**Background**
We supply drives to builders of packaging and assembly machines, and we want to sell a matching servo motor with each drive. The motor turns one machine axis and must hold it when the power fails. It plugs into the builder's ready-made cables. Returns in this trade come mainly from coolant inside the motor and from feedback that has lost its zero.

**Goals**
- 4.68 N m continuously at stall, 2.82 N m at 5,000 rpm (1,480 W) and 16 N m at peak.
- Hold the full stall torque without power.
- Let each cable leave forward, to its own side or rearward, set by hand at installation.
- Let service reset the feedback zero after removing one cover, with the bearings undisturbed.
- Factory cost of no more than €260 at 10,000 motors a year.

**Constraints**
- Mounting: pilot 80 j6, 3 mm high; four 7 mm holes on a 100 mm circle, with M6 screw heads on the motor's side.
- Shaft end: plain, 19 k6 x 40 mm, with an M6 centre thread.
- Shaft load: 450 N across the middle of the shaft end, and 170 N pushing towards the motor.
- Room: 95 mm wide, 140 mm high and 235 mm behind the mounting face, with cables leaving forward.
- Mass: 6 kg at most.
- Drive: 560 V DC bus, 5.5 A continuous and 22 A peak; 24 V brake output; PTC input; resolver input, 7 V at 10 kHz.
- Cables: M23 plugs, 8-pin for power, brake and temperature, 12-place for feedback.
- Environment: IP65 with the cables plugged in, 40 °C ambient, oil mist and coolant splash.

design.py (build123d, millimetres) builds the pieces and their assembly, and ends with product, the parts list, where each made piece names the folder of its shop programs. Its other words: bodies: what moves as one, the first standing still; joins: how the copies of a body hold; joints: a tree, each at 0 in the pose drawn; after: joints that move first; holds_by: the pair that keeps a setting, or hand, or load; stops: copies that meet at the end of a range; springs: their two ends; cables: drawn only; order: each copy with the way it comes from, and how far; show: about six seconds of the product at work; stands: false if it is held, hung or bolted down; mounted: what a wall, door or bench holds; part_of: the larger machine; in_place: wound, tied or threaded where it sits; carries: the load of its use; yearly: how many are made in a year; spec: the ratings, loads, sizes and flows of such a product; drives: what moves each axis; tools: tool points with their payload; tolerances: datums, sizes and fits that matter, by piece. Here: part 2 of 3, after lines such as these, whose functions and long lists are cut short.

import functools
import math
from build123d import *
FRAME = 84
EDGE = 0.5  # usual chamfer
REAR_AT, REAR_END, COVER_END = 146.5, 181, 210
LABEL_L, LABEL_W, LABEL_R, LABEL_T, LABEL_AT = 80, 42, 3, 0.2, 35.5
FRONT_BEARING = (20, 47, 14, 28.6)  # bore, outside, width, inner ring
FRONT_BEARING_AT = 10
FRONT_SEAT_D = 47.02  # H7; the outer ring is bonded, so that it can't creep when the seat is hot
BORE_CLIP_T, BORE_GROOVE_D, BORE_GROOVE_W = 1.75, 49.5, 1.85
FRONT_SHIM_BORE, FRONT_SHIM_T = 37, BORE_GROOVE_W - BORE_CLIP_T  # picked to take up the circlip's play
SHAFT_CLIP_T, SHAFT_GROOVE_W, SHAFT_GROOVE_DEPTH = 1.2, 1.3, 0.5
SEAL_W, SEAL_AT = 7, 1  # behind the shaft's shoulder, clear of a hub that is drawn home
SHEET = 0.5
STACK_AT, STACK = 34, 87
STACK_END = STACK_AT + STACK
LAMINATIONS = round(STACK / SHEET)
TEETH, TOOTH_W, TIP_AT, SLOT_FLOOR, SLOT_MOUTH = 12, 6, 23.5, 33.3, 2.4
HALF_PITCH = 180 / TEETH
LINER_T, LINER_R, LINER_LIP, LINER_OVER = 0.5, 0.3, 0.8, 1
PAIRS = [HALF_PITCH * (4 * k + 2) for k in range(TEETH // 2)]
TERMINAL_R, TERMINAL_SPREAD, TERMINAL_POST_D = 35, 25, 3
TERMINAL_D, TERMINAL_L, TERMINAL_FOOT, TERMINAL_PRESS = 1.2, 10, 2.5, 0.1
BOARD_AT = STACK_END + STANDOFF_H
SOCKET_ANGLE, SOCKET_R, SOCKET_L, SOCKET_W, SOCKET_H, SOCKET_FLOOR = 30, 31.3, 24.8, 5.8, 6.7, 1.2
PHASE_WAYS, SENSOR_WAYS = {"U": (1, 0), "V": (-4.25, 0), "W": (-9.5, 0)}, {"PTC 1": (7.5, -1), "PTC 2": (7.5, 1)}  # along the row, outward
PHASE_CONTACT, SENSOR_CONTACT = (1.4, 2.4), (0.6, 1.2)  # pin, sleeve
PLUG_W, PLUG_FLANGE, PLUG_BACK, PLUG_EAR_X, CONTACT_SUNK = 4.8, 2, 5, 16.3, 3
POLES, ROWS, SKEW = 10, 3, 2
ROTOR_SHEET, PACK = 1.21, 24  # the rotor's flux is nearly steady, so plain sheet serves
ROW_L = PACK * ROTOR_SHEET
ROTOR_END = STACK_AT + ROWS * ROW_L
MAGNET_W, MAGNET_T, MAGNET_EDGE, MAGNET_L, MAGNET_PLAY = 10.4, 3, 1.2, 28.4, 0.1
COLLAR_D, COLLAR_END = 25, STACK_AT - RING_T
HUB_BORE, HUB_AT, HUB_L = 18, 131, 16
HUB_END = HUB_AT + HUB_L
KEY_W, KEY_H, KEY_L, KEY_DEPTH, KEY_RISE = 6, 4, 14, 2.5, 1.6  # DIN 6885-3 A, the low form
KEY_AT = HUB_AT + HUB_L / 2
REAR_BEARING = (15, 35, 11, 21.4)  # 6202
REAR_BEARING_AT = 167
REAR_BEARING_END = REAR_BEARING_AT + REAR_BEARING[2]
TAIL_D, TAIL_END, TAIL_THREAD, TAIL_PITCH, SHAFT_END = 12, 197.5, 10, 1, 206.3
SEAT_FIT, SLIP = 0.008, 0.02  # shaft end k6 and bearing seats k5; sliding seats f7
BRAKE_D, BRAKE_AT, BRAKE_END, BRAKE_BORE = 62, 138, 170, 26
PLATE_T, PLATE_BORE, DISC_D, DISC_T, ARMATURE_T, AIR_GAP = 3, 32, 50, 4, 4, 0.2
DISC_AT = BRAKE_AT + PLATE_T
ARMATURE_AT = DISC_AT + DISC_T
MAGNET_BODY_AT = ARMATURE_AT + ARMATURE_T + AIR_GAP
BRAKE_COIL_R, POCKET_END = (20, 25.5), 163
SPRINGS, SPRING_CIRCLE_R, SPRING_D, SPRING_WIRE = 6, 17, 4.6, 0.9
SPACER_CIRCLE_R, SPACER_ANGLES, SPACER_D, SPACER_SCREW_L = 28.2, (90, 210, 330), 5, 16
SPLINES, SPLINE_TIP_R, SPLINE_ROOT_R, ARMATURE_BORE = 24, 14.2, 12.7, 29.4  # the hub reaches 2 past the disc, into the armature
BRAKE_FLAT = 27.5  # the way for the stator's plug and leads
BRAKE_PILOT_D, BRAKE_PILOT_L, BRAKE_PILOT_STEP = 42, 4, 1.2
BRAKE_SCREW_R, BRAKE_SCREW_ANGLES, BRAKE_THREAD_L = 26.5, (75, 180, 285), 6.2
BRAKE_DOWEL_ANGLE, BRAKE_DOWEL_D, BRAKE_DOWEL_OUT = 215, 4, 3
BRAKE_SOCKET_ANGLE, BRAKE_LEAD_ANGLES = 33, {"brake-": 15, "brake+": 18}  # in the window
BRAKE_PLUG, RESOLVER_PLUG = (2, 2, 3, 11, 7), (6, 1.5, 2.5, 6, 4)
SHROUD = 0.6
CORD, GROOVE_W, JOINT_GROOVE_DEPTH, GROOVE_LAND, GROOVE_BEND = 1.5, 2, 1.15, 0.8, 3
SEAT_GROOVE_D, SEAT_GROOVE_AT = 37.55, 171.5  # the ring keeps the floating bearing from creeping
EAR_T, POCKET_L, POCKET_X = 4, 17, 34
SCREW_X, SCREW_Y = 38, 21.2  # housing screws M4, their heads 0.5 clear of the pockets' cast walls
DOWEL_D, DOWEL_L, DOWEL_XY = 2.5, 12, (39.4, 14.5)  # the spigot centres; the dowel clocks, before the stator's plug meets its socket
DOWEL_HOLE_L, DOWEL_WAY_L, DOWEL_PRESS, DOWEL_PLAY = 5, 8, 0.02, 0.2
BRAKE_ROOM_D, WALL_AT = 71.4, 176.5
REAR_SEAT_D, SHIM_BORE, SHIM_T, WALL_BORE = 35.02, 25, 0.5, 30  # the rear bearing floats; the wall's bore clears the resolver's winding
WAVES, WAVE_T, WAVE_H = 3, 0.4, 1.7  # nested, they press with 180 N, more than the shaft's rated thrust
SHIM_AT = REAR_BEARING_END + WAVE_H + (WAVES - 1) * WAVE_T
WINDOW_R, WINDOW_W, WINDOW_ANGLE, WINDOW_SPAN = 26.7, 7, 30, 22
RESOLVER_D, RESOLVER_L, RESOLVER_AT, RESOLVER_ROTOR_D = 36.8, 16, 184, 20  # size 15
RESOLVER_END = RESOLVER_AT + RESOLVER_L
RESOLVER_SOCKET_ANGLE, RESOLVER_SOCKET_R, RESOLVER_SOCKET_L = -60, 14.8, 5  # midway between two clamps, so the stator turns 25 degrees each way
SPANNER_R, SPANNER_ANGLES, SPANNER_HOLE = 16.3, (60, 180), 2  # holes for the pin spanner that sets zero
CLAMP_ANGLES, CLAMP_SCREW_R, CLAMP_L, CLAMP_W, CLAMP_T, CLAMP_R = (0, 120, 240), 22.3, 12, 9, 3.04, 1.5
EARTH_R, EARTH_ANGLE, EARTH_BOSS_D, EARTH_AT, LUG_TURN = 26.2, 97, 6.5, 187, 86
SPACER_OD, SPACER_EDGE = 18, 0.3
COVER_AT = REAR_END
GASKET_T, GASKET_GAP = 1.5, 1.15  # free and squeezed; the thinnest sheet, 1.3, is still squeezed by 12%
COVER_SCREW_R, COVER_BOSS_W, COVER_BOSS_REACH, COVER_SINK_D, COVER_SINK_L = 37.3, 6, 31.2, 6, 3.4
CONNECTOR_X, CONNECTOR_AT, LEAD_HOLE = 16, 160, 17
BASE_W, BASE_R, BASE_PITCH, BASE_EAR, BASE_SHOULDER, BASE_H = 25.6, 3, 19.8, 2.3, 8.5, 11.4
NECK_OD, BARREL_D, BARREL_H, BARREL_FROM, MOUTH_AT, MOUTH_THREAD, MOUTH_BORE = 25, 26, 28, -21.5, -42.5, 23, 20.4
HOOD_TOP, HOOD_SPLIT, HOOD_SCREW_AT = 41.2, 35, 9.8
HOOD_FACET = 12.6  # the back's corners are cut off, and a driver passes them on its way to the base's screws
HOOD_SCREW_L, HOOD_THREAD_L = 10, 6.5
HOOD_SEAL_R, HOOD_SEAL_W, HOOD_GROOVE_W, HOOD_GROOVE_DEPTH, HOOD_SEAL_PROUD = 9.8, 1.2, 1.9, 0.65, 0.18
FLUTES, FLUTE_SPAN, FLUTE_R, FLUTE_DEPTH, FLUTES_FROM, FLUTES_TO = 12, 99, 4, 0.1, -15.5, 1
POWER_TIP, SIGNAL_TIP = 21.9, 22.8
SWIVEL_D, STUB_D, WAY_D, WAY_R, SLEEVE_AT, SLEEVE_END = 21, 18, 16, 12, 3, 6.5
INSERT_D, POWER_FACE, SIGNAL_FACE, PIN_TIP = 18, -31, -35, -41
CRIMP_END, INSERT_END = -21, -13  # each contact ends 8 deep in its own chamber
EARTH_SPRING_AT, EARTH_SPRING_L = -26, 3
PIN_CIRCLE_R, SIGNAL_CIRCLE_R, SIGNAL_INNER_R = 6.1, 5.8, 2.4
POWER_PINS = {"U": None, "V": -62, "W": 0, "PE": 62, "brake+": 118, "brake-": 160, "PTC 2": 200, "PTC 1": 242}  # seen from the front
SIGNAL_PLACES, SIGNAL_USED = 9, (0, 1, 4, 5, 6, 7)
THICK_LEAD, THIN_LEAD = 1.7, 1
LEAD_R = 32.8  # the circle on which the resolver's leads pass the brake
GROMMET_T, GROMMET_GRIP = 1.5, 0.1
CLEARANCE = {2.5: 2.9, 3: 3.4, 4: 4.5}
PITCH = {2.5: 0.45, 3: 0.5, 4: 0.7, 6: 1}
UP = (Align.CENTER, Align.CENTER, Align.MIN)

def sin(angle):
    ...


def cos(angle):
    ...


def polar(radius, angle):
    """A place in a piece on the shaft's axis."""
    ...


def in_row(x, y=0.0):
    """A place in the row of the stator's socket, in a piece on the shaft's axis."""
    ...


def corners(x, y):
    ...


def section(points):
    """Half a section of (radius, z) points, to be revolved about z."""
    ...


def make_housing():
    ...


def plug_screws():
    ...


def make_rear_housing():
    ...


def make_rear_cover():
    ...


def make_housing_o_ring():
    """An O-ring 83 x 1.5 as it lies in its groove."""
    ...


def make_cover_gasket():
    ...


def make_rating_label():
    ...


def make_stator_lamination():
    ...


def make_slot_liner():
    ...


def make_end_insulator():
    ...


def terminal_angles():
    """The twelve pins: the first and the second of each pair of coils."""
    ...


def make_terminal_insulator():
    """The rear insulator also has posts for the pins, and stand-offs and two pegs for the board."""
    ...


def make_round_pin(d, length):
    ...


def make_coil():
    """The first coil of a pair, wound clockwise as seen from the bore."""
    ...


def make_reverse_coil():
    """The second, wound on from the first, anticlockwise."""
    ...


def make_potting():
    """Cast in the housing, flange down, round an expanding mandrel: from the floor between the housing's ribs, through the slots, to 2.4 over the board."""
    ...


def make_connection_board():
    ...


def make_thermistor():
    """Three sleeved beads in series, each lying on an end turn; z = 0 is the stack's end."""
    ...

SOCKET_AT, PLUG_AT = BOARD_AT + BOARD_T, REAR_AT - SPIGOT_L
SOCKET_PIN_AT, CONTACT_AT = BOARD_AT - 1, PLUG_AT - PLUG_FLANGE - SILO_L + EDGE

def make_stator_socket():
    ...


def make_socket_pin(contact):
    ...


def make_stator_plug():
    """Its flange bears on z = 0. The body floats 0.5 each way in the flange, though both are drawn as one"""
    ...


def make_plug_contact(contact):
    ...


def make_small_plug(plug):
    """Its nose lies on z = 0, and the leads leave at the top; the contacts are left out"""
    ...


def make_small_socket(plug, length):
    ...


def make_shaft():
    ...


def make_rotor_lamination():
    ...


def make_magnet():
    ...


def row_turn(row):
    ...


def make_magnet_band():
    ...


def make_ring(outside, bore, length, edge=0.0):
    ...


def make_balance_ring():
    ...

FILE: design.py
def make_resolver_spacer():
    with BuildPart() as spacer:
        Cylinder(SPACER_OD / 2, RESOLVER_AT - REAR_BEARING_END, align=UP)
        Cylinder(TAIL_D / 2, RESOLVER_AT - REAR_BEARING_END, align=UP, mode=Mode.SUBTRACT)
        chamfer(spacer.edges().filter_by(GeomType.CIRCLE), SPACER_EDGE)
    return spacer.part


def make_resolver_clamp():
    """A strap: one end lies on the resolver, the other on the lobe's heel, and the screw pulls between them."""
    with BuildPart() as clamp:
        with BuildSketch():
            RectangleRounded(CLAMP_L, CLAMP_W, CLAMP_R)
            Circle(CLEARANCE[3] / 2, mode=Mode.SUBTRACT)
        extrude(amount=CLAMP_T)
    return clamp.part


# ---------------------------------------------------------------- bought: brake and resolver

def spacer_places():
    return [polar(SPACER_CIRCLE_R, a) for a in SPACER_ANGLES]


def brake_flat():
    with BuildPart() as beyond:
        with Locations(Location(polar(BRAKE_FLAT, SOCKET_ANGLE), SOCKET_ANGLE)):
            Box(BRAKE_D, BRAKE_D, BRAKE_D, align=(Align.CENTER, Align.MIN, Align.CENTER))
    return beyond.part


def make_brake_body():
    length, deep = BRAKE_END - MAGNET_BODY_AT, POCKET_END - MAGNET_BODY_AT
    with BuildPart() as body:
        revolve(section([(BRAKE_BORE / 2, 0), (BRAKE_COIL_R[0], 0), (BRAKE_COIL_R[0], deep), (BRAKE_COIL_R[1], deep), (BRAKE_COIL_R[1], 0), (BRAKE_D / 2, 0),
                         (BRAKE_D / 2, length - EDGE), (BRAKE_D / 2 - EDGE, length), (BRAKE_PILOT_D / 2 + 0.3, length), (BRAKE_PILOT_D / 2, length - 0.3),
                         (BRAKE_PILOT_D / 2, length - BRAKE_PILOT_L), (BRAKE_BORE / 2, length - BRAKE_PILOT_L)]), Axis.Z)
        with PolarLocations(SPRING_CIRCLE_R, SPRINGS):
            Cylinder(SPRING_D / 2 + 0.15, deep, align=UP, mode=Mode.SUBTRACT)
        with Locations(*spacer_places()):
            Cylinder(1.5, 7, align=UP, mode=Mode.SUBTRACT)
        with Locations(*[(*polar(BRAKE_SCREW_R, a), length) for a in BRAKE_SCREW_ANGLES]):
            Hole(2, BRAKE_THREAD_L)
        with Locations((*polar(BRAKE_SCREW_R, BRAKE_DOWEL_ANGLE), length)):
            Hole(BRAKE_DOWEL_D / 2, 2 * BRAKE_DOWEL_D - BRAKE_DOWEL_OUT)
        add(brake_flat(), mode=Mode.SUBTRACT)
    return body.part


def make_brake_coil():
    with BuildPart() as coil:
        add(make_ring(2 * BRAKE_COIL_R[1], 2 * BRAKE_COIL_R[0], POCKET_END - MAGNET_BODY_AT - EDGE))
    return coil.part


def make_brake_armature():
    with BuildPart() as armature:
        add(make_ring(BRAKE_D - 0.5, ARMATURE_BORE, ARMATURE_T))
        add(brake_flat(), mode=Mode.SUBTRACT)
        with BuildSketch():
            with PolarLocations(SPACER_CIRCLE_R + SPACER_D / 2, len(SPACER_ANGLES), 90 + SPACER_ANGLES[0]):
                SlotCenterToCenter(SPACER_D, SPACER_D + 0.1)
        extrude(amount=ARMATURE_T, mode=Mode.SUBTRACT)
    return armature.part


def make_brake_plate():
    with BuildPart() as plate:
        add(make_ring(BRAKE_D + 1, PLATE_BORE, PLATE_T, 0.3))
        add(brake_flat(), mode=Mode.SUBTRACT)
        with Locations(*[Location((x, y, 0), (180, 0, 0)) for x, y in spacer_places()]):
            CounterSinkHole(1.6, 2.8, PLATE_T, 90)
    return plate.part


def make_brake_screw():
    with BuildPart() as screw:
        revolve(section([(0, 0), (2.8, 0), (1.5, 1.3), (1.5, SPACER_SCREW_L), (0, SPACER_SCREW_L)]), Axis.Z)
        with BuildSketch():
            RegularPolygon(1, 6, major_radius=False)
        extrude(amount=1.5, mode=Mode.SUBTRACT)
    return screw.part


def splines(play=0.0):
    pitch = 360 / SPLINES
    tooth = ((SPLINE_ROOT_R, -0.33), (SPLINE_TIP_R, -0.15), (SPLINE_TIP_R, 0.15), (SPLINE_ROOT_R, 0.33))
    with BuildSketch() as shape:
        Polygon(*[polar(r + play, (k + part) * pitch) for k in range(SPLINES) for r, part in tooth], align=None)
    return shape.sketch


def make_brake_disc():
    with BuildPart() as disc:
        Cylinder(DISC_D / 2, DISC_T, align=UP)
        extrude(splines(0.1), DISC_T, mode=Mode.SUBTRACT)
    return disc.part


def make_brake_hub():
    with BuildPart() as hub:
        extrude(splines(), HUB_L)
        revolve(section([(SPLINE_TIP_R - 1, HUB_L), (SPLINE_TIP_R + 1, HUB_L - 2), (SPLINE_TIP_R + 1, HUB_L)]), Axis.Z, mode=Mode.SUBTRACT)
        revolve(section([(0, 0), (HUB_BORE / 2 + EDGE, 0), (HUB_BORE / 2, EDGE), (HUB_BORE / 2, HUB_L), (0, HUB_L)]), Axis.Z, mode=Mode.SUBTRACT)
        Box(HUB_BORE / 2 + KEY_RISE, KEY_W + SLIP, HUB_L, align=(Align.MIN, Align.CENTER, Align.MIN), mode=Mode.SUBTRACT)
    return hub.part


RESOLVER_WINDING = (11.5, 14.5, 2.5)  # inner and outer radius, depth


def make_resolver_stator():
    with BuildPart() as stator:
        add(make_ring(RESOLVER_D, RESOLVER_ROTOR_D + 0.6, RESOLVER_L, 0.3))
        with Locations((0, 0, 0), (0, 0, RESOLVER_L - RESOLVER_WINDING[2])):
            add(make_resolver_winding(), mode=Mode.SUBTRACT)
        with Locations(*[(*polar(SPANNER_R, a), RESOLVER_L) for a in SPANNER_ANGLES]):
            Hole(SPANNER_HOLE / 2, SPANNER_HOLE)
    return stator.part


def make_resolver_winding():
    return make_ring(2 * RESOLVER_WINDING[1], 2 * RESOLVER_WINDING[0], RESOLVER_WINDING[2])


def make_resolver_rotor():
    bore, outside = TAIL_D / 2, RESOLVER_ROTOR_D / 2
    with BuildPart() as rotor:
        revolve(section([(bore + 0.3, 0), (outside, 0), (outside, 5), (outside - 1.5, 5), (outside - 1.5, 8), (outside, 8), (outside, RESOLVER_L), (bore, RESOLVER_L), (bore, 0.3)]), Axis.Z)
    return rotor.part


# ---------------------------------------------------------------- bought: connectors (z up from the pad, mouth toward -y)

def barrel_plane(y):
    """Square to the connector's barrel, looking at its mouth; extrusions of negative amount go inward."""
    return Plane((0, y, BARREL_H), x_dir=(1, 0, 0), z_dir=(0, -1, 0))


def barrel_section(points):
    """Half a section of (radius, y) points about the barrel."""
    with BuildSketch(Plane.XY.offset(BARREL_H)) as half:
        Polygon(*points, align=None)
    return half.sketch


BARREL_AXIS = Axis((0, 0, BARREL_H), (0, 1, 0))


def make_connector_base():
    with BuildPart() as base:
        with BuildSketch():
            RectangleRounded(BASE_W, BASE_W, BASE_R)
        extrude(amount=BASE_H)
        revolve(section([(NECK_OD / 2, BASE_H), (NECK_OD / 2, BASE_SHOULDER + 1.5), (NECK_OD / 2 + 2.5, BASE_SHOULDER), (BASE_W, BASE_SHOULDER - 4), (BASE_W, BASE_H)]), Axis.Z, mode=Mode.SUBTRACT)
        with BuildSketch(Plane.XY.offset(BASE_EAR)):
            with PolarLocations(BASE_PITCH / math.sqrt(2) + 3, 4, 45):
                SlotCenterToCenter(6, 5.4)
            with PolarLocations(BASE_PITCH / math.sqrt(2) + 3.5, 4, 45):
                Rectangle(6, 10)
        extrude(amount=BASE_H, mode=Mode.SUBTRACT)
        with GridLocations(BASE_PITCH, BASE_PITCH, 2, 2):
            Cylinder(CLEARANCE[2.5] / 2, BASE_EAR, align=UP, mode=Mode.SUBTRACT)
        revolve(section([(0, 0), (STUB_D / 2 + 0.7, 0), (STUB_D / 2 + 0.7, 1.3), (STUB_D / 2 + 0.05, 1.3), (STUB_D / 2 + 0.05, SLEEVE_AT), (SWIVEL_D / 2, SLEEVE_AT), (SWIVEL_D / 2, BASE_H), (0, BASE_H)]), Axis.Z, mode=Mode.SUBTRACT)
        revolve(section([(10.3, 0), (11.95, 0), (11.95, 0.95), (10.3, 0.95)]), Axis.Z, mode=Mode.SUBTRACT)  # O-ring 21 x 1.2
    return base.part


@functools.cache
def connector_body():
    """Elbow and hood as one solid, with the way for the leads."""
    spigot, stub = SWIVEL_D / 2 - 0.04, STUB_D / 2
    with BuildPart() as head:
        revolve(barrel_section([(0, BARREL_FROM - 2.5), (MOUTH_THREAD / 2, BARREL_FROM - 2.5), (BARREL_D / 2, BARREL_FROM), (BARREL_D / 2, BASE_W / 2), (0, BASE_W / 2)]), BARREL_AXIS)
        with BuildSketch(Plane.XZ.offset(-BASE_W / 2)):  # the back is squarer than the barrel
            with Locations((0, BARREL_H)):
                Polygon((-11, -6), (11, -6), (11, 5), (7, HOOD_TOP - BARREL_H - 1), (3, HOOD_TOP - BARREL_H), (-3, HOOD_TOP - BARREL_H), (-7, HOOD_TOP - BARREL_H - 1), (-11, 5), align=None)
        with BuildSketch(Plane.XZ.offset(-2)):
            with Locations((0, BARREL_H)):
                Polygon((-10, -6), (10, -6), (10, 5), (6, 10), (3, 12), (-3, 12), (-6, 10), (-10, 5), align=None)
        loft(ruled=True)
        with BuildSketch():
            reach = HOOD_FACET * math.sqrt(2)
            Polygon((-BARREL_D, MOUTH_AT), (BARREL_D, MOUTH_AT), (BARREL_D, reach - BARREL_D), (0, reach), (-BARREL_D, reach - BARREL_D), align=None)
        extrude(amount=HOOD_TOP, mode=Mode.INTERSECT)
    with BuildPart() as body:
        add(head.part)
        revolve(section([(0, 0.2), (stub + 0.6, 0.2), (stub + 0.6, 1.25), (stub, 1.25), (stub, SLEEVE_END), (spigot, SLEEVE_END), (spigot, 8), (9.55, 8), (9.55, 9.6), (spigot, 9.6),
                         (spigot, BASE_H), (NECK_OD / 2 - 0.4, BASE_H), (NECK_OD / 2, BASE_H + 0.4), (NECK_OD / 2, BARREL_H), (0, BARREL_H)]), Axis.Z)
        add(lead_way(WAY_D / 2), mode=Mode.SUBTRACT)
    return body.part


def lead_way(radius):
    """Up the swivel, round the elbow and along the barrel."""
    with BuildPart() as way:
        Cylinder(radius, BARREL_H - WAY_R, align=UP)
        with BuildSketch(Plane.XY.offset(BARREL_H - WAY_R)):
            Circle(radius)
        revolve(axis=Axis((0, -WAY_R, BARREL_H - WAY_R), (1, 0, 0)), revolution_arc=90)
        with BuildSketch(barrel_plane(-WAY_R)):
            Circle(radius)
        extrude(amount=BASE_W)
    return way.part


def hood_side(gap=0.0):
    """What belongs to the hood, seen from the side: the seam sweeps from the back of the top down to the front of the neck."""
    chin = BARREL_H - BARREL_D / 2 - 0.5
    with BuildSketch(Plane.YZ) as side:
        with BuildLine():
            ThreePointArc((-14 + gap, chin - gap), (-2.5 + gap, 21.5 - gap), (5 + gap, HOOD_SPLIT))
            Polyline((5 + gap, HOOD_SPLIT), (BASE_W, HOOD_SPLIT), (BASE_W, 50), (-50, 50), (-50, chin - gap), (-14 + gap, chin - gap))
        make_face()
    return side.sketch


def seam_ring(width, proud):
    """A ring round the lead way, from the floor of the groove in the elbow's seam to that far into the hood."""
    with BuildPart() as ring:
        add(lead_way(HOOD_SEAL_R + width / 2))
        add(lead_way(HOOD_SEAL_R - width / 2), mode=Mode.SUBTRACT)
        extrude(hood_side(HOOD_GROOVE_DEPTH), BASE_W, both=True, mode=Mode.INTERSECT)
        extrude(hood_side(-proud), BASE_W, both=True, mode=Mode.SUBTRACT)
    return ring.part


def make_hood_seal():
    return seam_ring(HOOD_SEAL_W, HOOD_SEAL_PROUD)


def make_connector_elbow():
    with BuildPart() as elbow:
        add(connector_body())
        add(seam_ring(HOOD_GROOVE_W, HOOD_SEAL_PROUD), mode=Mode.SUBTRACT)
        extrude(hood_side(), BASE_W, both=True, mode=Mode.SUBTRACT)
        with Locations((0, HOOD_SCREW_AT, HOOD_SPLIT)):
            Hole(1.25, HOOD_THREAD_L)
    return elbow.part


def make_connector_hood(tip):
    """The hood with its mouth, which is of this diameter ahead of the thread."""
    thread, core = MOUTH_THREAD / 2, MOUTH_THREAD / 2 - 0.65
    with BuildPart() as hood:
        add(connector_body())
        extrude(hood_side(), BASE_W, both=True, mode=Mode.INTERSECT)
        # Thread M23 x 1 at its major diameter, the plug's seal groove, and three flats for quick-lock plugs
        revolve(barrel_section([(0, MOUTH_AT), (tip / 2 - 0.3, MOUTH_AT), (tip / 2, MOUTH_AT + 0.4), (tip / 2, MOUTH_AT + 2.5), (thread, MOUTH_AT + 3.5), (thread, -29.5), (core, -29),
                                (core, -27.5), (thread, -27.5), (thread, -26), (core, -26), (core, -25), (thread, -25), (thread, BARREL_FROM - 2.5), (0, BARREL_FROM - 2.5)]), BARREL_AXIS)
        with BuildSketch(barrel_plane(-29.5)):
            with PolarLocations(core + 0.15, 3, 90):
                Rectangle(2, 10, align=(Align.MIN, Align.CENTER))
        extrude(amount=-29.5 - MOUTH_AT - 3, mode=Mode.SUBTRACT)
        revolve(barrel_section([(0, MOUTH_AT), (MOUTH_BORE / 2, MOUTH_AT), (MOUTH_BORE / 2, POWER_FACE + 1), (INSERT_D / 2, POWER_FACE + 1), (INSERT_D / 2, INSERT_END), (0, INSERT_END)]), BARREL_AXIS, mode=Mode.SUBTRACT)
        with Locations((0, HOOD_SCREW_AT, HOOD_TOP)):
            CounterBoreHole(1.35, 2.45, 1.6, HOOD_TOP - HOOD_SPLIT)
        with BuildSketch(Plane.XY.offset(BARREL_H + BARREL_D / 2 - 0.3)):  # the mark that lines up with the plug's arrow
            with Locations((0, BARREL_FROM + 3.5)):
                RegularPolygon(2, 3, rotation=-90)
        extrude(amount=1, mode=Mode.SUBTRACT)
        with BuildSketch(barrel_plane(FLUTES_FROM)):  # fine flutes along the top
            with PolarLocations(BARREL_D / 2 + FLUTE_R - FLUTE_DEPTH, FLUTES, 90 - FLUTE_SPAN / 2, FLUTE_SPAN, endpoint=True):
                Circle(FLUTE_R)
        extrude(amount=FLUTES_FROM - FLUTES_TO, mode=Mode.SUBTRACT)
    return hood.part


def power_pin(name):
    angle = POWER_PINS[name]
    return (0, 0) if angle is None else (PIN_CIRCLE_R * cos(angle), PIN_CIRCLE_R * sin(angle))


def signal_place(k):
    return (SIGNAL_CIRCLE_R * cos(30 + k * 360 / SIGNAL_PLACES), SIGNAL_CIRCLE_R * sin(30 + k * 360 / SIGNAL_PLACES))


def make_earth_spring():
    """A clip on the earth pin, whose tongue bears on the hood's bore."""
    with BuildPart() as spring:
        with BuildSketch(barrel_plane(EARTH_SPRING_AT)):
            with Locations(Location(power_pin("PE"), POWER_PINS["PE"])):
                Circle(1.6)
                Rectangle(INSERT_D / 2, 1, align=(Align.MIN, Align.CENTER))
                Circle(1.3, mode=Mode.SUBTRACT)
            Circle(INSERT_D / 2, mode=Mode.INTERSECT)
        extrude(amount=-EARTH_SPRING_L)
    return spring.part


def make_power_insert():
    with BuildPart() as insert:
        revolve(barrel_section([(0, POWER_FACE), (MOUTH_BORE / 2 - 1, POWER_FACE), (MOUTH_BORE / 2 - 1, MOUTH_AT + 0.8), (MOUTH_BORE / 2 - 0.5, MOUTH_AT + 0.3), (MOUTH_BORE / 2, MOUTH_AT + 0.3),
                                (MOUTH_BORE / 2, POWER_FACE + 1), (INSERT_D / 2, POWER_FACE + 1), (INSERT_D / 2, INSERT_END), (0, INSERT_END)]), BARREL_AXIS)
        with BuildSketch(barrel_plane(POWER_FACE)):
            with Locations((0.7 - MOUTH_BORE / 2, 0)):
                Rectangle(1.3, 2, align=(Align.MIN, Align.CENTER))  # the key
        extrude(amount=POWER_FACE - MOUTH_AT - 2)
        with BuildSketch(barrel_plane(POWER_FACE)):
            for k, name in enumerate(POWER_PINS):
                with Locations(power_pin(name)):
                    Circle(1.3 if k < 4 else 0.8)
        extrude(amount=POWER_FACE - INSERT_END, mode=Mode.SUBTRACT)
        add(make_earth_spring(), mode=Mode.SUBTRACT)
    return insert.part


def make_signal_insert():
    with BuildPart() as insert:
        revolve(barrel_section([(0, SIGNAL_FACE), (7.4, SIGNAL_FACE), (7.8, SIGNAL_FACE + 0.4), (7.8, POWER_FACE + 1), (INSERT_D / 2, POWER_FACE + 1), (INSERT_D / 2, INSERT_END), (0, INSERT_END)]), BARREL_AXIS)
        with BuildSketch(barrel_plane(SIGNAL_FACE)):
            with Locations(*[signal_place(k) for k in range(SIGNAL_PLACES)]):
                Circle(0.8)
            with PolarLocations(SIGNAL_INNER_R, 3, 20):
                Circle(0.8)
        extrude(amount=SIGNAL_FACE - INSERT_END, mode=Mode.SUBTRACT)
    return insert.part


def make_signal_ring():
    with BuildPart() as ring:
        revolve(barrel_section([(7.8, POWER_FACE + 1), (7.8, SIGNAL_FACE + 1), (MOUTH_BORE / 2 - 1.2, SIGNAL_FACE + 1), (MOUTH_BORE / 2 - 0.5, MOUTH_AT + 1.5), (MOUTH_BORE / 2, MOUTH_AT + 1.5), (MOUTH_BORE / 2, POWER_FACE + 1)]), BARREL_AXIS)
    return ring.part


def make_pin(d, face):
    """A crimp contact along the barrel, with its tip free from the insert's face."""
    with BuildPart() as pin:
        revolve(barrel_section([(0, PIN_TIP), (d / 2, PIN_TIP), (d / 2, face), (d / 2 + 0.3, face), (d / 2 + 0.3, CRIMP_END), (0, CRIMP_END)]), BARREL_AXIS)
        fillet(pin.edges().filter_by(GeomType.CIRCLE).sort_by(Axis.Y)[0], 0.4 * d)
    return pin.part


# ---------------------------------------------------------------- grommets

def grommet(leads):
    with BuildPart() as plug:
        with BuildSketch():
            Circle(LEAD_HOLE / 2 + GROMMET_GRIP)
            for place, d in leads:
                with Locations(place):
                    Circle((d - GROMMET_GRIP) / 2, mode=Mode.SUBTRACT)
        extrude(amount=GROMMET_T)
    return plug.part


def make_power_grommet():
    return grommet([(power_pin(name), THICK_LEAD if k < 4 else THIN_LEAD) for k, name in enumerate(POWER_PINS)])


def make_feedback_grommet():
    return grommet([(signal_place(k), THIN_LEAD) for k in SIGNAL_USED])


# ---------------------------------------------------------------- standard parts

def make_cap_screw(size, length):
    """ISO 4762."""
    head, key = {2.5: (4.5, 2), 3: (5.5, 2.5), 4: (7, 3)}[size]
    with BuildPart() as screw:
        revolve(section([(0, -length), (0.38 * size, -length), (size / 2, 0.12 * size - length), (size / 2, 0), (head / 2, 0), (head / 2, 0.9 * size), (0.45 * head, size), (0, size)]), Axis.Z)
        with BuildSketch(Plane.XY.offset(size)):
            RegularPolygon(key / 2, 6, major_radius=False)
        extrude(amount=-0.55 * size, mode=Mode.SUBTRACT)
    return screw.part


def make_hood_screw():
    """ISO 7380 M2.5."""
    with BuildPart() as screw:
        with BuildSketch(Plane.XZ):
            with BuildLine():
                Polyline((0.95, 1.4), (0, 1.4), (0, -HOOD_SCREW_L), (0.95, -HOOD_SCREW_L), (1.25, 0.3 - HOOD_SCREW_L), (1.25, 0), (2.35, 0), (2.35, 0.2))
                RadiusArc((2.35, 0.2), (0.95, 1.4), -2.6)
            make_face()
        revolve(axis=Axis.Z)
        with BuildSketch(Plane.XY.offset(1.4)):
            RegularPolygon(0.75, 6, major_radius=False)
        extrude(amount=-1, mode=Mode.SUBTRACT)
    return screw.part


def make_nut():
    """ISO 4035 M10 x 1."""
    with BuildPart() as nut:
        with BuildSketch():
            RegularPolygon(8, 6, major_radius=False)
        extrude(amount=5)
        revolve(section([(TAIL_THREAD / 2, 0), (8, 0), (9.3, 1), (9.3, 4), (8, 5), (TAIL_THREAD / 2, 5)]), Axis.Z, mode=Mode.INTERSECT)
    return nut.part


def make_inner_ring(bearing):
    bore, _, width, ring = bearing
    return make_ring(ring, bore, width, 0.3)


def make_outer_ring(bearing):
    """The outer ring with its balls and shields."""
    _, outside, width, ring = bearing
    r, rim, gap = outside / 2, 0.43 * outside, ring / 2 + 0.3
    with BuildPart() as outer:
        revolve(section([(gap, 0.3), (rim, 0.3), (rim, 0), (r - 0.3, 0), (r, 0.3), (r, width - 0.3), (r - 0.3, width), (rim, width), (rim, width - 0.3), (gap, width - 0.3)]), Axis.Z)
    return outer.part


def make_shaft_seal():
    """DIN 3760 A 20 x 47 x 7; the air side lies on z = 0."""
    r, outside = FRONT_BEARING[0] / 2, FRONT_SEAT_D / 2
    with BuildPart() as seal:
        revolve(section([(outside - 0.4, 0), (outside, 0.4), (outside, SEAL_W - 0.7), (outside - 0.5, SEAL_W), (outside - 1.8, SEAL_W), (outside - 2, 2), (r + 3.4, 2), (r + 2, 3), (r + 2, 4),
                         (r + 2.8, 4.3), (r + 2.8, 5.5), (r + 2, 6.5), (r + 1.5, 6.5), (r, 5), (r + 1.2, 2), (r + 2.4, 0.9), (r + 3.2, 0)]), Axis.Z)
    return seal.part


def make_bore_circlip():
    """DIN 472 47 x 1.75."""
    outer, lug, width, hole, gap = BORE_GROOVE_D / 2, 6.4, 4.4, 2.5, 7.3
    reach, across = outer - lug + hole, gap / 2 + hole
    turn = math.asin(across / reach)
    with BuildPart() as ring:
        with BuildSketch() as flat:
            Circle(outer + width)
            with Locations((0, -0.2 * width)):
                Circle(outer - 0.8 * width, mode=Mode.SUBTRACT)
            with Locations(Location((0, 0, 0), (0, 0, math.degrees(turn)))):
                with Locations((-gap / 4, -outer)):
                    Rectangle(2 * hole + gap / 2, 2 * lug)
            mirror(about=Plane.YZ)
            Circle(outer, mode=Mode.INTERSECT)
            Rectangle(gap, 2 * outer, align=(Align.CENTER, Align.MAX), mode=Mode.SUBTRACT)
            fillet(flat.vertices(), 0.2 * width)
            with Locations(*[(side * across, -reach * math.cos(turn)) for side in (-1, 1)]):
                Circle(hole / 2, mode=Mode.SUBTRACT)
        extrude(amount=BORE_CLIP_T)
    return ring.part


def make_shaft_circlip(shaft, lug, width):
    """DIN 471, 1.2 thick."""
    inner, across = shaft / 2 - SHAFT_GROOVE_DEPTH, 3.8
    with BuildPart() as ring:
        with BuildSketch() as flat:
            with Locations((0, 0.2 * width)):
                Circle(inner + 0.8 * width)
            with Locations((-across, -0.6 * inner), (across, -0.6 * inner)):
                Rectangle(4, inner + lug, align=(Align.CENTER, Align.MAX))
            Circle(inner + lug, mode=Mode.INTERSECT)
            Circle(inner, mode=Mode.SUBTRACT)
            Rectangle(3.6, inner + 2 * lug, align=(Align.CENTER, Align.MAX), mode=Mode.SUBTRACT)
            fillet(flat.vertices(), 0.15 * width)
            with Locations(*[(side * across, -math.sqrt((inner + lug - 2) ** 2 - across ** 2)) for side in (-1, 1)]):
                Circle(1, mode=Mode.SUBTRACT)
        extrude(amount=SHAFT_CLIP_T)
    return ring.part


def make_wave_washer():
    """34.6 x 29 x 0.4, at its working height; it is 3.8 high when free."""
    wave = (WAVE_H - WAVE_T) / 2
    rims = [Edge.make_spline([(r * cos(a), r * sin(a), wave + wave * cos(3 * a)) for a in range(0, 360, 10)], periodic=True) for r in (14.5, 17.3)]
    with BuildPart() as washer:
        extrude(Face.make_surface_from_curves(*rims), amount=WAVE_T, dir=(0, 0, 1))
    return washer.part


def make_key():
    with BuildPart() as key:
        with BuildSketch():
            SlotOverall(KEY_L, KEY_W)
        extrude(amount=KEY_H)
        chamfer(key.edges().group_by(Axis.Z)[0] + key.edges().group_by(Axis.Z)[-1], 0.3)
    return key.part


def make_dowel(d, length):
    """ISO 2338."""
    with BuildPart() as dowel:
        Cylinder(d / 2, length, align=UP)
        chamfer(dowel.edges().filter_by(GeomType.CIRCLE), d / 10)
    return dowel.part


def make_o_ring(bore, cord):
    with BuildPart() as ring:
        Torus((bore + cord) / 2, cord / 2)
    return ring.part


LUG_T, LUG_BARREL, LUG_CRIMP_END, LOCK_T = 0.75, 3.3, 9, 1


def make_lock_washer():
    """DIN 7980 M3, pressed flat."""
    with BuildPart() as washer:
        add(make_ring(5.6, 3.6, LOCK_T))
        with Locations(Location((-2.8, 0, LOCK_T / 2), (30, 0, 0))):
            Box(2.8, 0.2, 4 * LOCK_T, mode=Mode.SUBTRACT)
    return washer.part


def make_earth_lug():
    with BuildPart() as lug:
        with BuildSketch():
            Circle(2.85)
            with Locations((2.4, 0)):
                Rectangle(4.8, 2.8)
            Circle(1.6, mode=Mode.SUBTRACT)
        extrude(amount=LUG_T)
        with BuildSketch(Plane.YZ.offset(4.2)):
            with Locations((0, LUG_BARREL / 2)):
                Circle(LUG_BARREL / 2)
                Circle(LUG_BARREL / 2 - LUG_T, mode=Mode.SUBTRACT)
        extrude(amount=LUG_CRIMP_END - 4.2)
    return lug.part


# ---------------------------------------------------------------- places

AXIS_H = FRAME / 2
MOTOR = Location(Plane((0, 0, AXIS_H), x_dir=(-1, 0, 0), z_dir=(0, 1, 0)))
POWER = Location((CONNECTOR_X, CONNECTOR_AT, FRAME))
SIGNAL = Location((-CONNECTOR_X, CONNECTOR_AT, FRAME))
FLIP = Rot(180, 0, 0)

TOOTH_TURNS = [90 + HALF_PITCH * (2 * k + 1) for k in range(TEETH)]
LUG = MOTOR * Pos(*polar(EARTH_R, EARTH_ANGLE), EARTH_AT) * Rot(0, 0, LUG_TURN)


def at(station, turn=0, xy=(0, 0)):
    return MOTOR * Pos(*xy, station) * Rot(0, 0, turn)


BRAKE_SOCKET = at(BRAKE_END, BRAKE_SOCKET_ANGLE, polar(WINDOW_R, BRAKE_SOCKET_ANGLE))
BRAKE_SOCKET_L = REAR_END - BRAKE_END
RESOLVER_SOCKET = at(RESOLVER_END + RESOLVER_PLUG[2] / 2 + SHROUD, RESOLVER_SOCKET_ANGLE, polar(RESOLVER_SOCKET_R, RESOLVER_SOCKET_ANGLE)) * Rot(-90, 0, 0)
BRAKE_PLUG_PLACE = BRAKE_SOCKET * Pos(0, 0, BRAKE_SOCKET_L - BRAKE_PLUG[4])
RESOLVER_PLUG_PLACE = RESOLVER_SOCKET * Pos(0, 0, RESOLVER_SOCKET_L - RESOLVER_PLUG[4])


if __name__ == "__main__":
    stator_lamination, rotor_lamination, magnet = make_stator_lamination(), make_rotor_lamination(), make_magnet()
    liner, first_coil, second_coil, terminal_pin = make_slot_liner(), make_coil(), make_reverse_coil(), make_round_pin(TERMINAL_D, TERMINAL_L)
    phase_pin, sensor_pin = make_socket_pin(PHASE_CONTACT), make_socket_pin(SENSOR_CONTACT)
    phase_contact, sensor_contact = make_plug_contact(PHASE_CONTACT), make_plug_contact(SENSOR_CONTACT)
    balance_ring, clamp, wave_washer = make_balance_ring(), make_resolver_clamp(), make_wave_washer()
    spring = make_ring(SPRING_D, SPRING_D - 2 * SPRING_WIRE, POCKET_END - MAGNET_BODY_AT + AIR_GAP)
    brake_spacer, brake_screw = make_ring(SPACER_D, 3.1, MAGNET_BODY_AT - DISC_AT), make_brake_screw()
    base, elbow, hood_seal, hood_screw = make_connector_base(), make_connector_elbow(), make_hood_seal(), make_hood_screw()
    sleeve = make_ring(SWIVEL_D, STUB_D - 0.04, SLEEVE_END - SLEEVE_AT)
    base_ring, swivel_ring, winding = make_o_ring(21, 1.2), make_o_ring(19, 1.2), make_resolver_winding()
    thick_pin, thin_pin, signal_pin = make_pin(2, POWER_FACE), make_pin(1, POWER_FACE), make_pin(1, SIGNAL_FACE + 1)
    housing_screw, mount_screw, cover_screw = make_cap_screw(4, 12), make_cap_screw(4, 16), make_cap_screw(3, 30)
    clamp_screw, base_screw, plug_screw = make_cap_screw(3, 10), make_cap_screw(2.5, 6), make_cap_screw(2.5, 8)
    pin_places = [Pos(x, 0, z) for x, z in map(power_pin, POWER_PINS)]
    assembly = Compound(children=[
        at(0) * make_housing(),  # Housing-1
        at(REAR_AT) * make_rear_housing(),  # Rear housing-1
        at(COVER_AT) * make_rear_cover(),  # Rear cover-1
        at(COVER_AT - (GASKET_T - GASKET_GAP) / 2) * make_cover_gasket(),  # Cover gasket-1
        Location(Plane((FRAME / 2, LABEL_AT + LABEL_L / 2, AXIS_H), x_dir=(0, 1, 0), z_dir=(1, 0, 0))) * make_rating_label(),  # Rating label-1
        *[at(STACK_AT + k * SHEET) * stator_lamination for k in range(LAMINATIONS)],  # Stator lamination
        *[at(STACK_AT - LINER_OVER, turn - HALF_PITCH) * liner for turn in TOOTH_TURNS],  # Slot liner
        at(STACK_AT) * FLIP * make_end_insulator(),  # End insulator-1
        at(STACK_END) * make_terminal_insulator(),  # Terminal insulator-1
        *[at(STACK_END + TERMINAL_FOOT, 0, polar(TERMINAL_R, a)) * terminal_pin for a in terminal_angles()],  # Terminal pin
        *[at(STACK_AT, turn) * first_coil for turn in TOOTH_TURNS[::2]],  # Coil
        *[at(STACK_AT, turn) * second_coil for turn in TOOTH_TURNS[1::2]],  # Reverse coil
        at(0) * make_potting(),  # Potting-1
        at(BOARD_AT) * make_connection_board(),  # Connection board-1
        at(STACK_END) * make_thermistor(),  # Thermistor-1
        at(SOCKET_AT, SOCKET_ANGLE, in_row(0)) * make_stator_socket(),  # Stator socket-1
        *[at(SOCKET_PIN_AT, 0, in_row(*way)) * phase_pin for way in PHASE_WAYS.values()],  # Socket pin
        *[at(SOCKET_PIN_AT, 0, in_row(*way)) * sensor_pin for way in SENSOR_WAYS.values()],  # Socket sensor pin
        at(PLUG_AT, SOCKET_ANGLE, in_row(0)) * make_stator_plug(),  # Stator plug-1
        *[at(CONTACT_AT, 0, in_row(*way)) * phase_contact for way in PHASE_WAYS.values()],  # Plug contact
        *[at(CONTACT_AT, 0, in_row(*way)) * sensor_contact for way in SENSOR_WAYS.values()],  # Plug sensor contact
        *[at(PLUG_AT - PLUG_FLANGE, 0, xy) * FLIP * plug_screw for xy in plug_screws()],  # Plug screw
        at(0) * make_shaft(),  # Shaft-1
        *[at(STACK_AT + k * ROTOR_SHEET, row_turn(k // PACK)) * rotor_lamination for k in range(ROWS * PACK)],  # Rotor lamination
        *[at(STACK_AT + (row + 0.5) * ROW_L - MAGNET_L / 2, row_turn(row) + k * 360 / POLES) * magnet for row in range(ROWS) for k in range(POLES)],  # Magnet
        at(STACK_AT) * make_magnet_band(),  # Magnet band-1
        *[at(station) * balance_ring for station in (COLLAR_END, ROTOR_END)],  # Balance ring
        at(SEAL_AT) * make_shaft_seal(),  # Shaft seal-1
        at(FRONT_BEARING_AT) * make_inner_ring(FRONT_BEARING),  # Front bearing inner ring-1
        at(FRONT_BEARING_AT) * make_outer_ring(FRONT_BEARING),  # Front bearing outer ring-1
        at(FRONT_BEARING_AT - FRONT_SHIM_T) * make_ring(FRONT_BEARING[1] - 0.1, FRONT_SHIM_BORE, FRONT_SHIM_T),  # Front shim-1
        at(FRONT_BEARING_AT - BORE_GROOVE_W) * make_bore_circlip(),  # Bore circlip-1
        at(FRONT_BEARING_AT - SHAFT_CLIP_T) * make_shaft_circlip(FRONT_BEARING[0], 4, 2.6),  # Bearing circlip-1
        at(REAR_BEARING_AT) * make_inner_ring(REAR_BEARING),  # Rear bearing inner ring-1
        at(REAR_BEARING_AT) * make_outer_ring(REAR_BEARING),  # Rear bearing outer ring-1
        at(SEAT_GROOVE_AT + GROOVE_W / 2) * make_o_ring(REAR_BEARING[1], CORD),  # Bearing O-ring-1
        *[at(REAR_BEARING_END + k * WAVE_T) * wave_washer for k in range(WAVES)],  # Wave washer
        at(SHIM_AT) * make_ring(REAR_BEARING[1] - 0.1, SHIM_BORE, SHIM_T),  # Shim-1
        at(KEY_AT, 0, (HUB_BORE / 2 - KEY_DEPTH, 0)) * Rot(0, 90, 0) * make_key(),  # Hub key-1
        at(HUB_AT) * make_brake_hub(),  # Brake hub-1
        at(HUB_END) * make_shaft_circlip(HUB_BORE, 3.9, 2.4),  # Hub circlip-1
        at(BRAKE_AT) * make_brake_plate(),  # Brake plate-1
        at(DISC_AT) * make_brake_disc(),  # Brake disc-1
        at(ARMATURE_AT) * make_brake_armature(),  # Brake armature-1
        at(MAGNET_BODY_AT) * make_brake_body(),  # Brake body-1
        at(MAGNET_BODY_AT + EDGE) * make_brake_coil(),  # Brake coil-1
        at(BRAKE_END + BRAKE_DOWEL_OUT - 2 * BRAKE_DOWEL_D, 0, polar(BRAKE_SCREW_R, BRAKE_DOWEL_ANGLE)) * make_dowel(BRAKE_DOWEL_D, 2 * BRAKE_DOWEL_D),  # Brake dowel-1
        BRAKE_SOCKET * make_small_socket(BRAKE_PLUG, BRAKE_SOCKET_L),  # Brake socket-1
        BRAKE_PLUG_PLACE * make_small_plug(BRAKE_PLUG),  # Brake plug-1
        *[at(MAGNET_BODY_AT - AIR_GAP, 0, polar(SPRING_CIRCLE_R, 30 + k * 360 / SPRINGS)) * spring for k in range(SPRINGS)],  # Brake spring
        *[at(DISC_AT, 0, xy) * brake_spacer for xy in spacer_places()],  # Brake spacer
        *[at(BRAKE_AT, 0, xy) * brake_screw for xy in spacer_places()],  # Brake plate screw
        *[at(REAR_END, 0, polar(BRAKE_SCREW_R, a)) * mount_screw for a in BRAKE_SCREW_ANGLES],  # Brake screw
        at(REAR_AT + JOINT_GROOVE_DEPTH / 2) * make_housing_o_ring(),  # Housing O-ring-1
        at(REAR_AT - DOWEL_HOLE_L + EDGE, 0, DOWEL_XY) * make_dowel(DOWEL_D, DOWEL_L),  # Dowel-1
        *[at(REAR_AT + EAR_T, 0, xy) * housing_screw for xy in corners(SCREW_X, SCREW_Y)],  # Housing screw
        at(REAR_BEARING_END) * make_resolver_spacer(),  # Resolver spacer-1
        at(RESOLVER_AT) * make_resolver_rotor(),  # Resolver rotor-1
        at(RESOLVER_AT) * make_resolver_stator(),  # Resolver stator-1
        *[at(station) * winding for station in (RESOLVER_AT, RESOLVER_END - RESOLVER_WINDING[2])],  # Resolver winding
        RESOLVER_SOCKET * make_small_socket(RESOLVER_PLUG, RESOLVER_SOCKET_L),  # Resolver socket-1
        RESOLVER_PLUG_PLACE * make_small_plug(RESOLVER_PLUG),  # Resolver plug-1
        at(RESOLVER_END) * make_nut(),  # Resolver nut-1
        *[at(RESOLVER_END, 90 + a, polar(CLAMP_SCREW_R, a)) * clamp for a in CLAMP_ANGLES],  # Resolver clamp
        *[at(RESOLVER_END + CLAMP_T, 0, polar(CLAMP_SCREW_R, a)) * clamp_screw for a in CLAMP_ANGLES],  # Clamp screw
        LUG * make_earth_lug(),  # Earth lug-1
        LUG * Pos(0, 0, LUG_T) * make_lock_washer(),  # Lock washer-1
        LUG * Pos(0, 0, LUG_T + LOCK_T) * make_cap_screw(3, 6),  # Earth screw-1
        *[at(COVER_END - COVER_SINK_L, 0, polar(COVER_SCREW_R, a)) * cover_screw for a in range(0, 360, 90)],  # Cover screw
        POWER * Pos(0, 0, -GROMMET_T - EDGE) * make_power_grommet(),  # Power grommet-1
        SIGNAL * Pos(0, 0, -GROMMET_T - EDGE) * make_feedback_grommet(),  # Feedback grommet-1
        *[place * base for place in (POWER, SIGNAL)],  # Connector base
        *[place * elbow for place in (POWER, SIGNAL)],  # Connector elbow
        *[place * hood_seal for place in (POWER, SIGNAL)],  # Hood seal
        *[place * Pos(0, 0, SLEEVE_AT) * sleeve for place in (POWER, SIGNAL)],  # Swivel friction sleeve
        *[place * Pos(0, 0, 8.8) * swivel_ring for place in (POWER, SIGNAL)],  # Swivel O-ring
        *[place * Pos(0, 0, 0.475) * base_ring for place in (POWER, SIGNAL)],  # Base O-ring
        *[place * Pos(x, y, BASE_EAR) * base_screw for place in (POWER, SIGNAL) for x, y in corners(BASE_PITCH / 2, BASE_PITCH / 2)],  # Base screw
        POWER * make_connector_hood(POWER_TIP),  # Power hood-1
        POWER * make_power_insert(),  # Power insert-1
        POWER * make_earth_spring(),  # Earth spring-1
        *[POWER * place * thick_pin for place in pin_places[:4]],  # Power pin
        *[POWER * place * thin_pin for place in pin_places[4:]],  # Auxiliary pin
        SIGNAL * make_connector_hood(SIGNAL_TIP),  # Feedback hood-1
        SIGNAL * make_signal_insert(),  # Feedback insert-1
        SIGNAL * make_signal_ring(),  # Feedback ring-1
        *[SIGNAL * Pos(x, 0, z) * signal_pin for x, z in map(signal_place, SIGNAL_USED)],  # Feedback pin
        *[place * Pos(0, HOOD_SCREW_AT, HOOD_TOP - 1.6) * hood_screw for place in (POWER, SIGNAL)],  # Hood screw
    ])


# ---------------------------------------------------------------- leads

FORWARD, BACKWARD, DOWN = (0, -1, 0), (0, 1, 0), (0, 0, -1)


def spot(radius, angle, station):
    return (radius * sin(angle), station, AXIS_H + radius * cos(angle))


def from_pin(body, x, pin):
    """From the back of a contact round the elbow and down through the swivel."""
    # Each lead is cut 10 longer than this way; the spare lies in the elbow and takes up the swivel's twist
    dx, dz = pin
    bend, level = WAY_R + dz, FRAME + BARREL_H - WAY_R
    way = [[body, (x + dx, CONNECTOR_AT + CRIMP_END, level + bend), BACKWARD]]
    way += [[body, (x + dx, CONNECTOR_AT - WAY_R + bend * sin(a), level + bend * cos(a)), (0, cos(a), -sin(a))] for a in (0, 45, 90)]
    return way + [["frame", (x + dx, CONNECTOR_AT + dz, FRAME - 2), DOWN]]


def turn_off(x, pin, level, way, d):
    """Out of the drop under a connector, round a bend of 3.3 diameters, to run that way at this level."""
    bend, way = 3.3 * d, Vector(way).normalized()
    foot = Vector(x + pin[0], CONNECTOR_AT + pin[1], level)
    return [(foot + way * bend * (1 - cos(a)) + Vector(0, 0, bend * (1 - sin(a))), way * sin(a) + Vector(DOWN) * cos(a)) for a in (0, 45, 90)]


def lead(d, colour, start, rest):
    return {"d": d, "finish": colour + " plastic", "through": start + [["frame", tuple(point), tuple(way)] for point, way in rest]}


def power_lead(name, d, colour, rest):
    return lead(d, colour, from_pin("power elbow", CONNECTOR_X, power_pin(name)), rest)


def stator_lead(name, d, colour):
    """To its contact in the stator's plug, 3 clear of the brake's flat."""
    pin, place = power_pin(name), in_row(*{**PHASE_WAYS, **SENSOR_WAYS}[name])
    mouth, contact = [at(PLUG_AT + PLUG_BACK - sunk, 0, place).position for sunk in (0, CONTACT_SUNK)]
    way = (1.2 * (mouth.X - CONNECTOR_X - pin[0]), mouth.Y - CONNECTOR_AT - pin[1], 0)
    return power_lead(name, d, colour, [*turn_off(CONNECTOR_X, pin, mouth.Z, way, d), (mouth, FORWARD), (contact, FORWARD)])


def brake_lead(name, colour, way):
    """Back through the window, and round into the brake's plug."""
    out, end = Vector(spot(WINDOW_R + 1.5, BRAKE_LEAD_ANGLES[name], WALL_AT)), (BRAKE_PLUG_PLACE * Pos(way, 0, BRAKE_PLUG[3])).position
    rise = Vector(out.X, end.Y + 2, out.Z)
    over = Vector(end.X, rise.Y, end.Z)
    top = (rise + over) / 2 + Vector(0, (over - rise).length / 2, 0)
    drop = turn_off(CONNECTOR_X, power_pin(name), out.Z + 1.5, BACKWARD, THIN_LEAD)
    return power_lead(name, THIN_LEAD, colour, [*drop, (out, BACKWARD), (rise, BACKWARD), (top, (over - rise).normalized()), (over, FORWARD), (end, FORWARD)])


def earth_lead():
    crimp, beyond = [(LUG * Pos(x, 0, LUG_BARREL / 2)).position for x in (LUG_CRIMP_END - 3, LUG_CRIMP_END + 1)]
    into, out = (crimp - beyond).normalized(), Vector(spot(WINDOW_R + 1, WINDOW_ANGLE + WINDOW_SPAN / 2 + 2.5, WALL_AT + 2))
    drop = turn_off(CONNECTOR_X, power_pin("PE"), out.Z + 3, BACKWARD, THICK_LEAD)
    return power_lead("PE", THICK_LEAD, "green", [*drop[:2], (out, BACKWARD), (beyond, into), (crimp, into)])


def resolver_lead(place, way, colour):
    """Along the brake, through the other window and over to the resolver's plug, with slack to set zero."""
    pin, bend = signal_place(place), 3.3 * THIN_LEAD
    end, ahead = [(RESOLVER_PLUG_PLACE * Pos(way, 0, RESOLVER_PLUG[3] + out)).position for out in (0, bend)]
    drop = turn_off(-CONNECTOR_X, pin, AXIS_H + math.sqrt(LEAD_R ** 2 - (pin[0] - CONNECTOR_X) ** 2), BACKWARD, THIN_LEAD)
    rest = [((drop[-1][0].X, BRAKE_END, drop[-1][0].Z), BACKWARD), (spot(WINDOW_R + 2, -WINDOW_ANGLE - 2.5 * way, WALL_AT + 1), BACKWARD),
            (spot(WINDOW_R + 2, -WINDOW_ANGLE - 2.5 * way, REAR_END), BACKWARD), (ahead - Vector(0, bend, 0), BACKWARD), (end, (end - ahead).normalized())]
    return lead(THIN_LEAD, colour, from_pin("feedback elbow", -CONNECTOR_X, pin), drop + rest)


# ---------------------------------------------------------------- product

def copies(name, count, first=1):
    return [f"{name}-{k}" for k in range(first, first + count)]


def put(names, way, travel):
    return {"put": names if isinstance(names, list) else [names], "from": list(way), "travel": travel}


def bought(name, material, finish, grams, **more):
    return {"bought": name, "material": material, "finish": finish, "grams": grams, **more}


def tapped(size, start, end):
    return {"male": False, "d": size, "pitch": PITCH[size], "from": list(start), "to": list(end)}


def shaft_seat(d, station, limits):
    """A seat's limits over its nominal diameter, as a band on the size as drawn."""
    return {"at": [(d + SEAT_FIT) / 2, 0, station], "size": [round(limit - SEAT_FIT, 3) for limit in limits]}


def base_screw_step(k):
    """The screws go in from the side, under the elbow's neck, and a straight driver reaches them from above before the hood is on."""
    x, y = corners(1, 1)[k % 4]
    return {"put": [f"Base screw-{k + 1}"], "path": [[0, 0, 6.2], [6 * x, 6 * y, 0], [0, 0, 40]]}


BRAKE = "spring-applied holding brake 5.3 N m, 24 V 13 W, 62 x 32, with cable flat"
RESOLVER = "frameless resolver size 15, 2 poles, 7 V 10 kHz, ratio 0.5, bore 12"
SWIVEL = "M23 swivel flange with elbow, 25.6 square, IP67, friction torque 3 N m"
POWER_PLUG = "M23 power receptacle connector, 8 pins, 630 V 30 A"
SIGNAL_PLUG = "M23 signal receptacle connector, 12 places, 160 V 7 A"
STATOR_SOCKET = "blind-mate board connector, shrouded, 3 power and 2 signal pins, 630 V 20 A, 150 C"
STATOR_PLUG = "blind-mate panel connector with floating flange, 3 power and 2 signal crimp sockets, 630 V 20 A, 150 C"
STATOR_STACK, ROTOR_STACK = copies("Stator lamination", LAMINATIONS), copies("Rotor lamination", ROWS * PACK)
COILS = [f"{name}-{k + 1}" for k in range(len(PAIRS)) for name in ("Coil", "Reverse coil")]
LINERS, TERMINALS, MAGNETS = copies("Slot liner", TEETH), copies("Terminal pin", TEETH), copies("Magnet", ROWS * POLES)
SOCKET_PINS = [*copies("Socket pin", 3), *copies("Socket sensor pin", 2)]
BRAKE_PARTS = ["Brake body-1", "Brake coil-1", "Brake plate-1", "Brake disc-1", "Brake armature-1", "Brake dowel-1", "Brake socket-1",
               *copies("Brake spring", SPRINGS), *copies("Brake spacer", 3), *copies("Brake plate screw", 3)]
POWER_HOOD = ["Power hood-1", "Power insert-1", "Earth spring-1", *copies("Power pin", 4), *copies("Auxiliary pin", 4)]
SIGNAL_HOOD = ["Feedback hood-1", "Feedback insert-1", "Feedback ring-1", *copies("Feedback pin", len(SIGNAL_USED))]
GROMMETS = ["Power grommet-1", "Feedback grommet-1"]
ABOVE, ON_AXIS = (0, 0, 1), [0, 0, AXIS_H]
SWIVEL_RANGE = (-30, 210)  # a connector turns until it meets its neighbour, which is turned outward; by itself it would turn 330

product = {
    "name": "Servo motor, 84 mm frame, 4.68 N m, with holding brake and resolver",
    "yearly": 10000,
    "pieces": {
        "Housing": {"folder": "housing", "material": "aluminium A356", "finish": "black paint", "inside": "aluminium"},
        "Rear housing": {"folder": "rear_housing", "material": "aluminium A380", "finish": "black paint"},
        "Rear cover": {"folder": "rear_cover", "material": "aluminium A380", "finish": "black paint"},
        "Cover gasket": {"folder": "cover_gasket", "material": "rubber FKM", "finish": "black rubber"},
        "Rating label": {"folder": "rating_label", "material": "PET", "finish": "white plastic"},
        "Stator lamination": {"folder": "stator_lamination", "material": "electrical steel M400-50A", "finish": "steel"},
        "Slot liner": {"folder": "slot_liner", "material": "PPSU", "finish": "#efe6c8 plastic"},
        "End insulator": {"folder": "end_insulator", "material": "PPS-GF40", "finish": "#c9b690 plastic"},
        "Terminal insulator": {"folder": "terminal_insulator", "material": "PPS-GF40", "finish": "#c9b690 plastic"},
        "Terminal pin": bought("bobbin terminal pin 1.2 x 10, pointed, with knurled foot, tinned", "copper, tinned", "tin", 0.1),
        # Only wire, resin and tape are bought: the maker winds the coils, pours the potting and winds the magnet band in place
        "Coil": bought("enamelled copper wire 0.71, class H, wound clockwise to a motor coil of 38 turns, 0.35 ohm", "copper", "copper", 28.5),
        "Reverse coil": bought("enamelled copper wire 0.71, class H, wound anticlockwise to a motor coil of 38 turns, 0.35 ohm", "copper", "copper", 28.5),
        "Potting": bought("ceramic-filled epoxy potting resin, class H", "epoxy resin", "#4a5a70 plastic", 182),
        "Connection board": {"folder": "connection_board", "material": "FR4", "finish": "green"},
        "Thermistor": bought("triple PTC thermistor DIN 44082, 150 C, sleeved, with two leads", "ceramic in PTFE", "yellow plastic", 0.6),
        "Stator socket": bought(STATOR_SOCKET, "PPS-GF40", "black plastic", 0.9),
        "Socket pin": bought(STATOR_SOCKET, "copper, gold plated", "gold", 0.11),
        "Socket sensor pin": bought(STATOR_SOCKET, "brass, gold plated", "gold", 0.02),
        "Stator plug": bought(STATOR_PLUG, "PPS-GF40", "black plastic", 1.4),
        "Plug contact": bought(STATOR_PLUG, "copper, gold plated", "gold", 0.3),
        "Plug sensor contact": bought(STATOR_PLUG, "brass, gold plated", "gold", 0.08),
        "Plug screw": {"bought": "ISO4762 M2.5x8"},
        "Shaft": {"folder": "shaft", "material": "steel C45", "finish": "bright steel"},
        "Rotor lamination": {"folder": "rotor_lamination", "material": "steel DC01", "finish": "steel"},
        "Magnet": bought("motor magnet NdFeB N42UH, loaf section 10.4 x 3 x 28.4, nickel plated", "neodymium", "nickel", 5.3),
        "Magnet band": bought("glass banding tape with epoxy resin, class H", "glass fibre", "#b9b070 plastic", 15),
        "Balance ring": {"folder": "balance_ring", "material": "brass C360", "finish": "brass"},
        "Shaft seal": bought("rotary shaft seal 20 x 47 x 7, type A, FKM", "rubber FKM", "black rubber", 17),
        # Both bearings are shielded, of C3 clearance and greased for 150 C; balls, cage and shields count with the outer ring
        "Front bearing inner ring": {"bought": "BEARING 6204"},
        "Front bearing outer ring": {"bought": "BEARING 6204"},
        "Rear bearing inner ring": {"bought": "BEARING 6202"},
        "Rear bearing outer ring": {"bought": "BEARING 6202"},
        "Bore circlip": bought("bore circlip DIN 472 47 x 1.75, groove 49.5 x 1.85", "spring steel", "blackened spring steel", 6.5, flexible=True),
        "Bearing circlip": bought("shaft circlip DIN 471 20 x 1.2, groove 19 x 1.3", "spring steel", "blackened spring steel", 1.3, flexible=True),
        "Hub circlip": bought("shaft circlip DIN 471 18 x 1.2, groove 17 x 1.3", "spring steel", "blackened spring steel", 1.1, flexible=True),
        "Wave washer": bought("wave spring washer for bearing 6202, 34.6 x 29 x 0.4, 60 N", "spring steel", "bright steel", 0.9, flexible=True),
        "Front shim": bought("shim ring DIN 988 37 x 47 x 0.1", "steel", "bright steel", 0.5),
        "Bearing O-ring": {"bought": "ORING 35x1.5", "material": "rubber FKM"},
        "Shim": bought("shim ring DIN 988 25 x 35 x 0.5", "steel", "bright steel", 1.8),
        "Hub key": bought("parallel key DIN6885-3 A 6 x 4 x 14, steel C45", "steel C45", "bright steel", 2.4),
        "Brake hub": bought("toothed brake hub, 24 teeth, bore 18 H7, keyway 6 x 1.6", "sintered steel", "steel", 34),
        "Brake plate": bought(BRAKE, "steel C45", "zinc steel", 52),
        "Brake disc": bought(BRAKE, "friction composite", "#3a332c plastic", 11),
        "Brake armature": bought(BRAKE, "mild steel S235", "nitrided grey steel", 68),
        "Brake body": bought(BRAKE, "mild steel S235", "zinc steel", 268,
                             threads=[tapped(4, (*polar(BRAKE_SCREW_R, a), BRAKE_END - MAGNET_BODY_AT), (*polar(BRAKE_SCREW_R, a), BRAKE_END - MAGNET_BODY_AT - BRAKE_THREAD_L)) for a in BRAKE_SCREW_ANGLES]),
        "Brake coil": bought(BRAKE, "copper", "copper", 65),
        "Brake dowel": bought(BRAKE, "steel", "bright steel", 0.8),
        "Brake socket": bought(BRAKE, "PA6-GF30 V0", "white plastic", 0.3),
        "Brake plug": bought("crimp plug connector, 2 ways, 2 mm pitch, keyed, friction lock, 100 V 3 A", "PA6-GF30 V0", "white plastic", 0.2),
        "Brake spring": bought(BRAKE, "spring steel", "bright steel", 0.7),
        "Brake spacer": bought(BRAKE, "stainless steel 304", "steel", 0.8),
        "Brake plate screw": bought(BRAKE, "steel", "blackened steel", 0.9),
        "Brake screw": {"bought": "ISO4762 M4x16"},
        "Housing O-ring": bought("O-ring 83 x 1.5, FKM, laid in a shaped groove", "rubber FKM", "black rubber", 0.9),
        "Dowel": {"bought": "ISO2338 2.5x12"},
        "Housing screw": {"bought": "ISO4762 M4x12", "finish": "blackened steel"},
        "Resolver spacer": {"folder": "resolver_spacer", "material": "stainless steel 303", "finish": "stainless steel"},
        "Resolver rotor": bought(RESOLVER, "steel and copper", "steel", 22),
        "Resolver stator": bought(RESOLVER, "steel and copper", "steel", 60),
        "Resolver winding": bought(RESOLVER, "copper", "copper", 4),
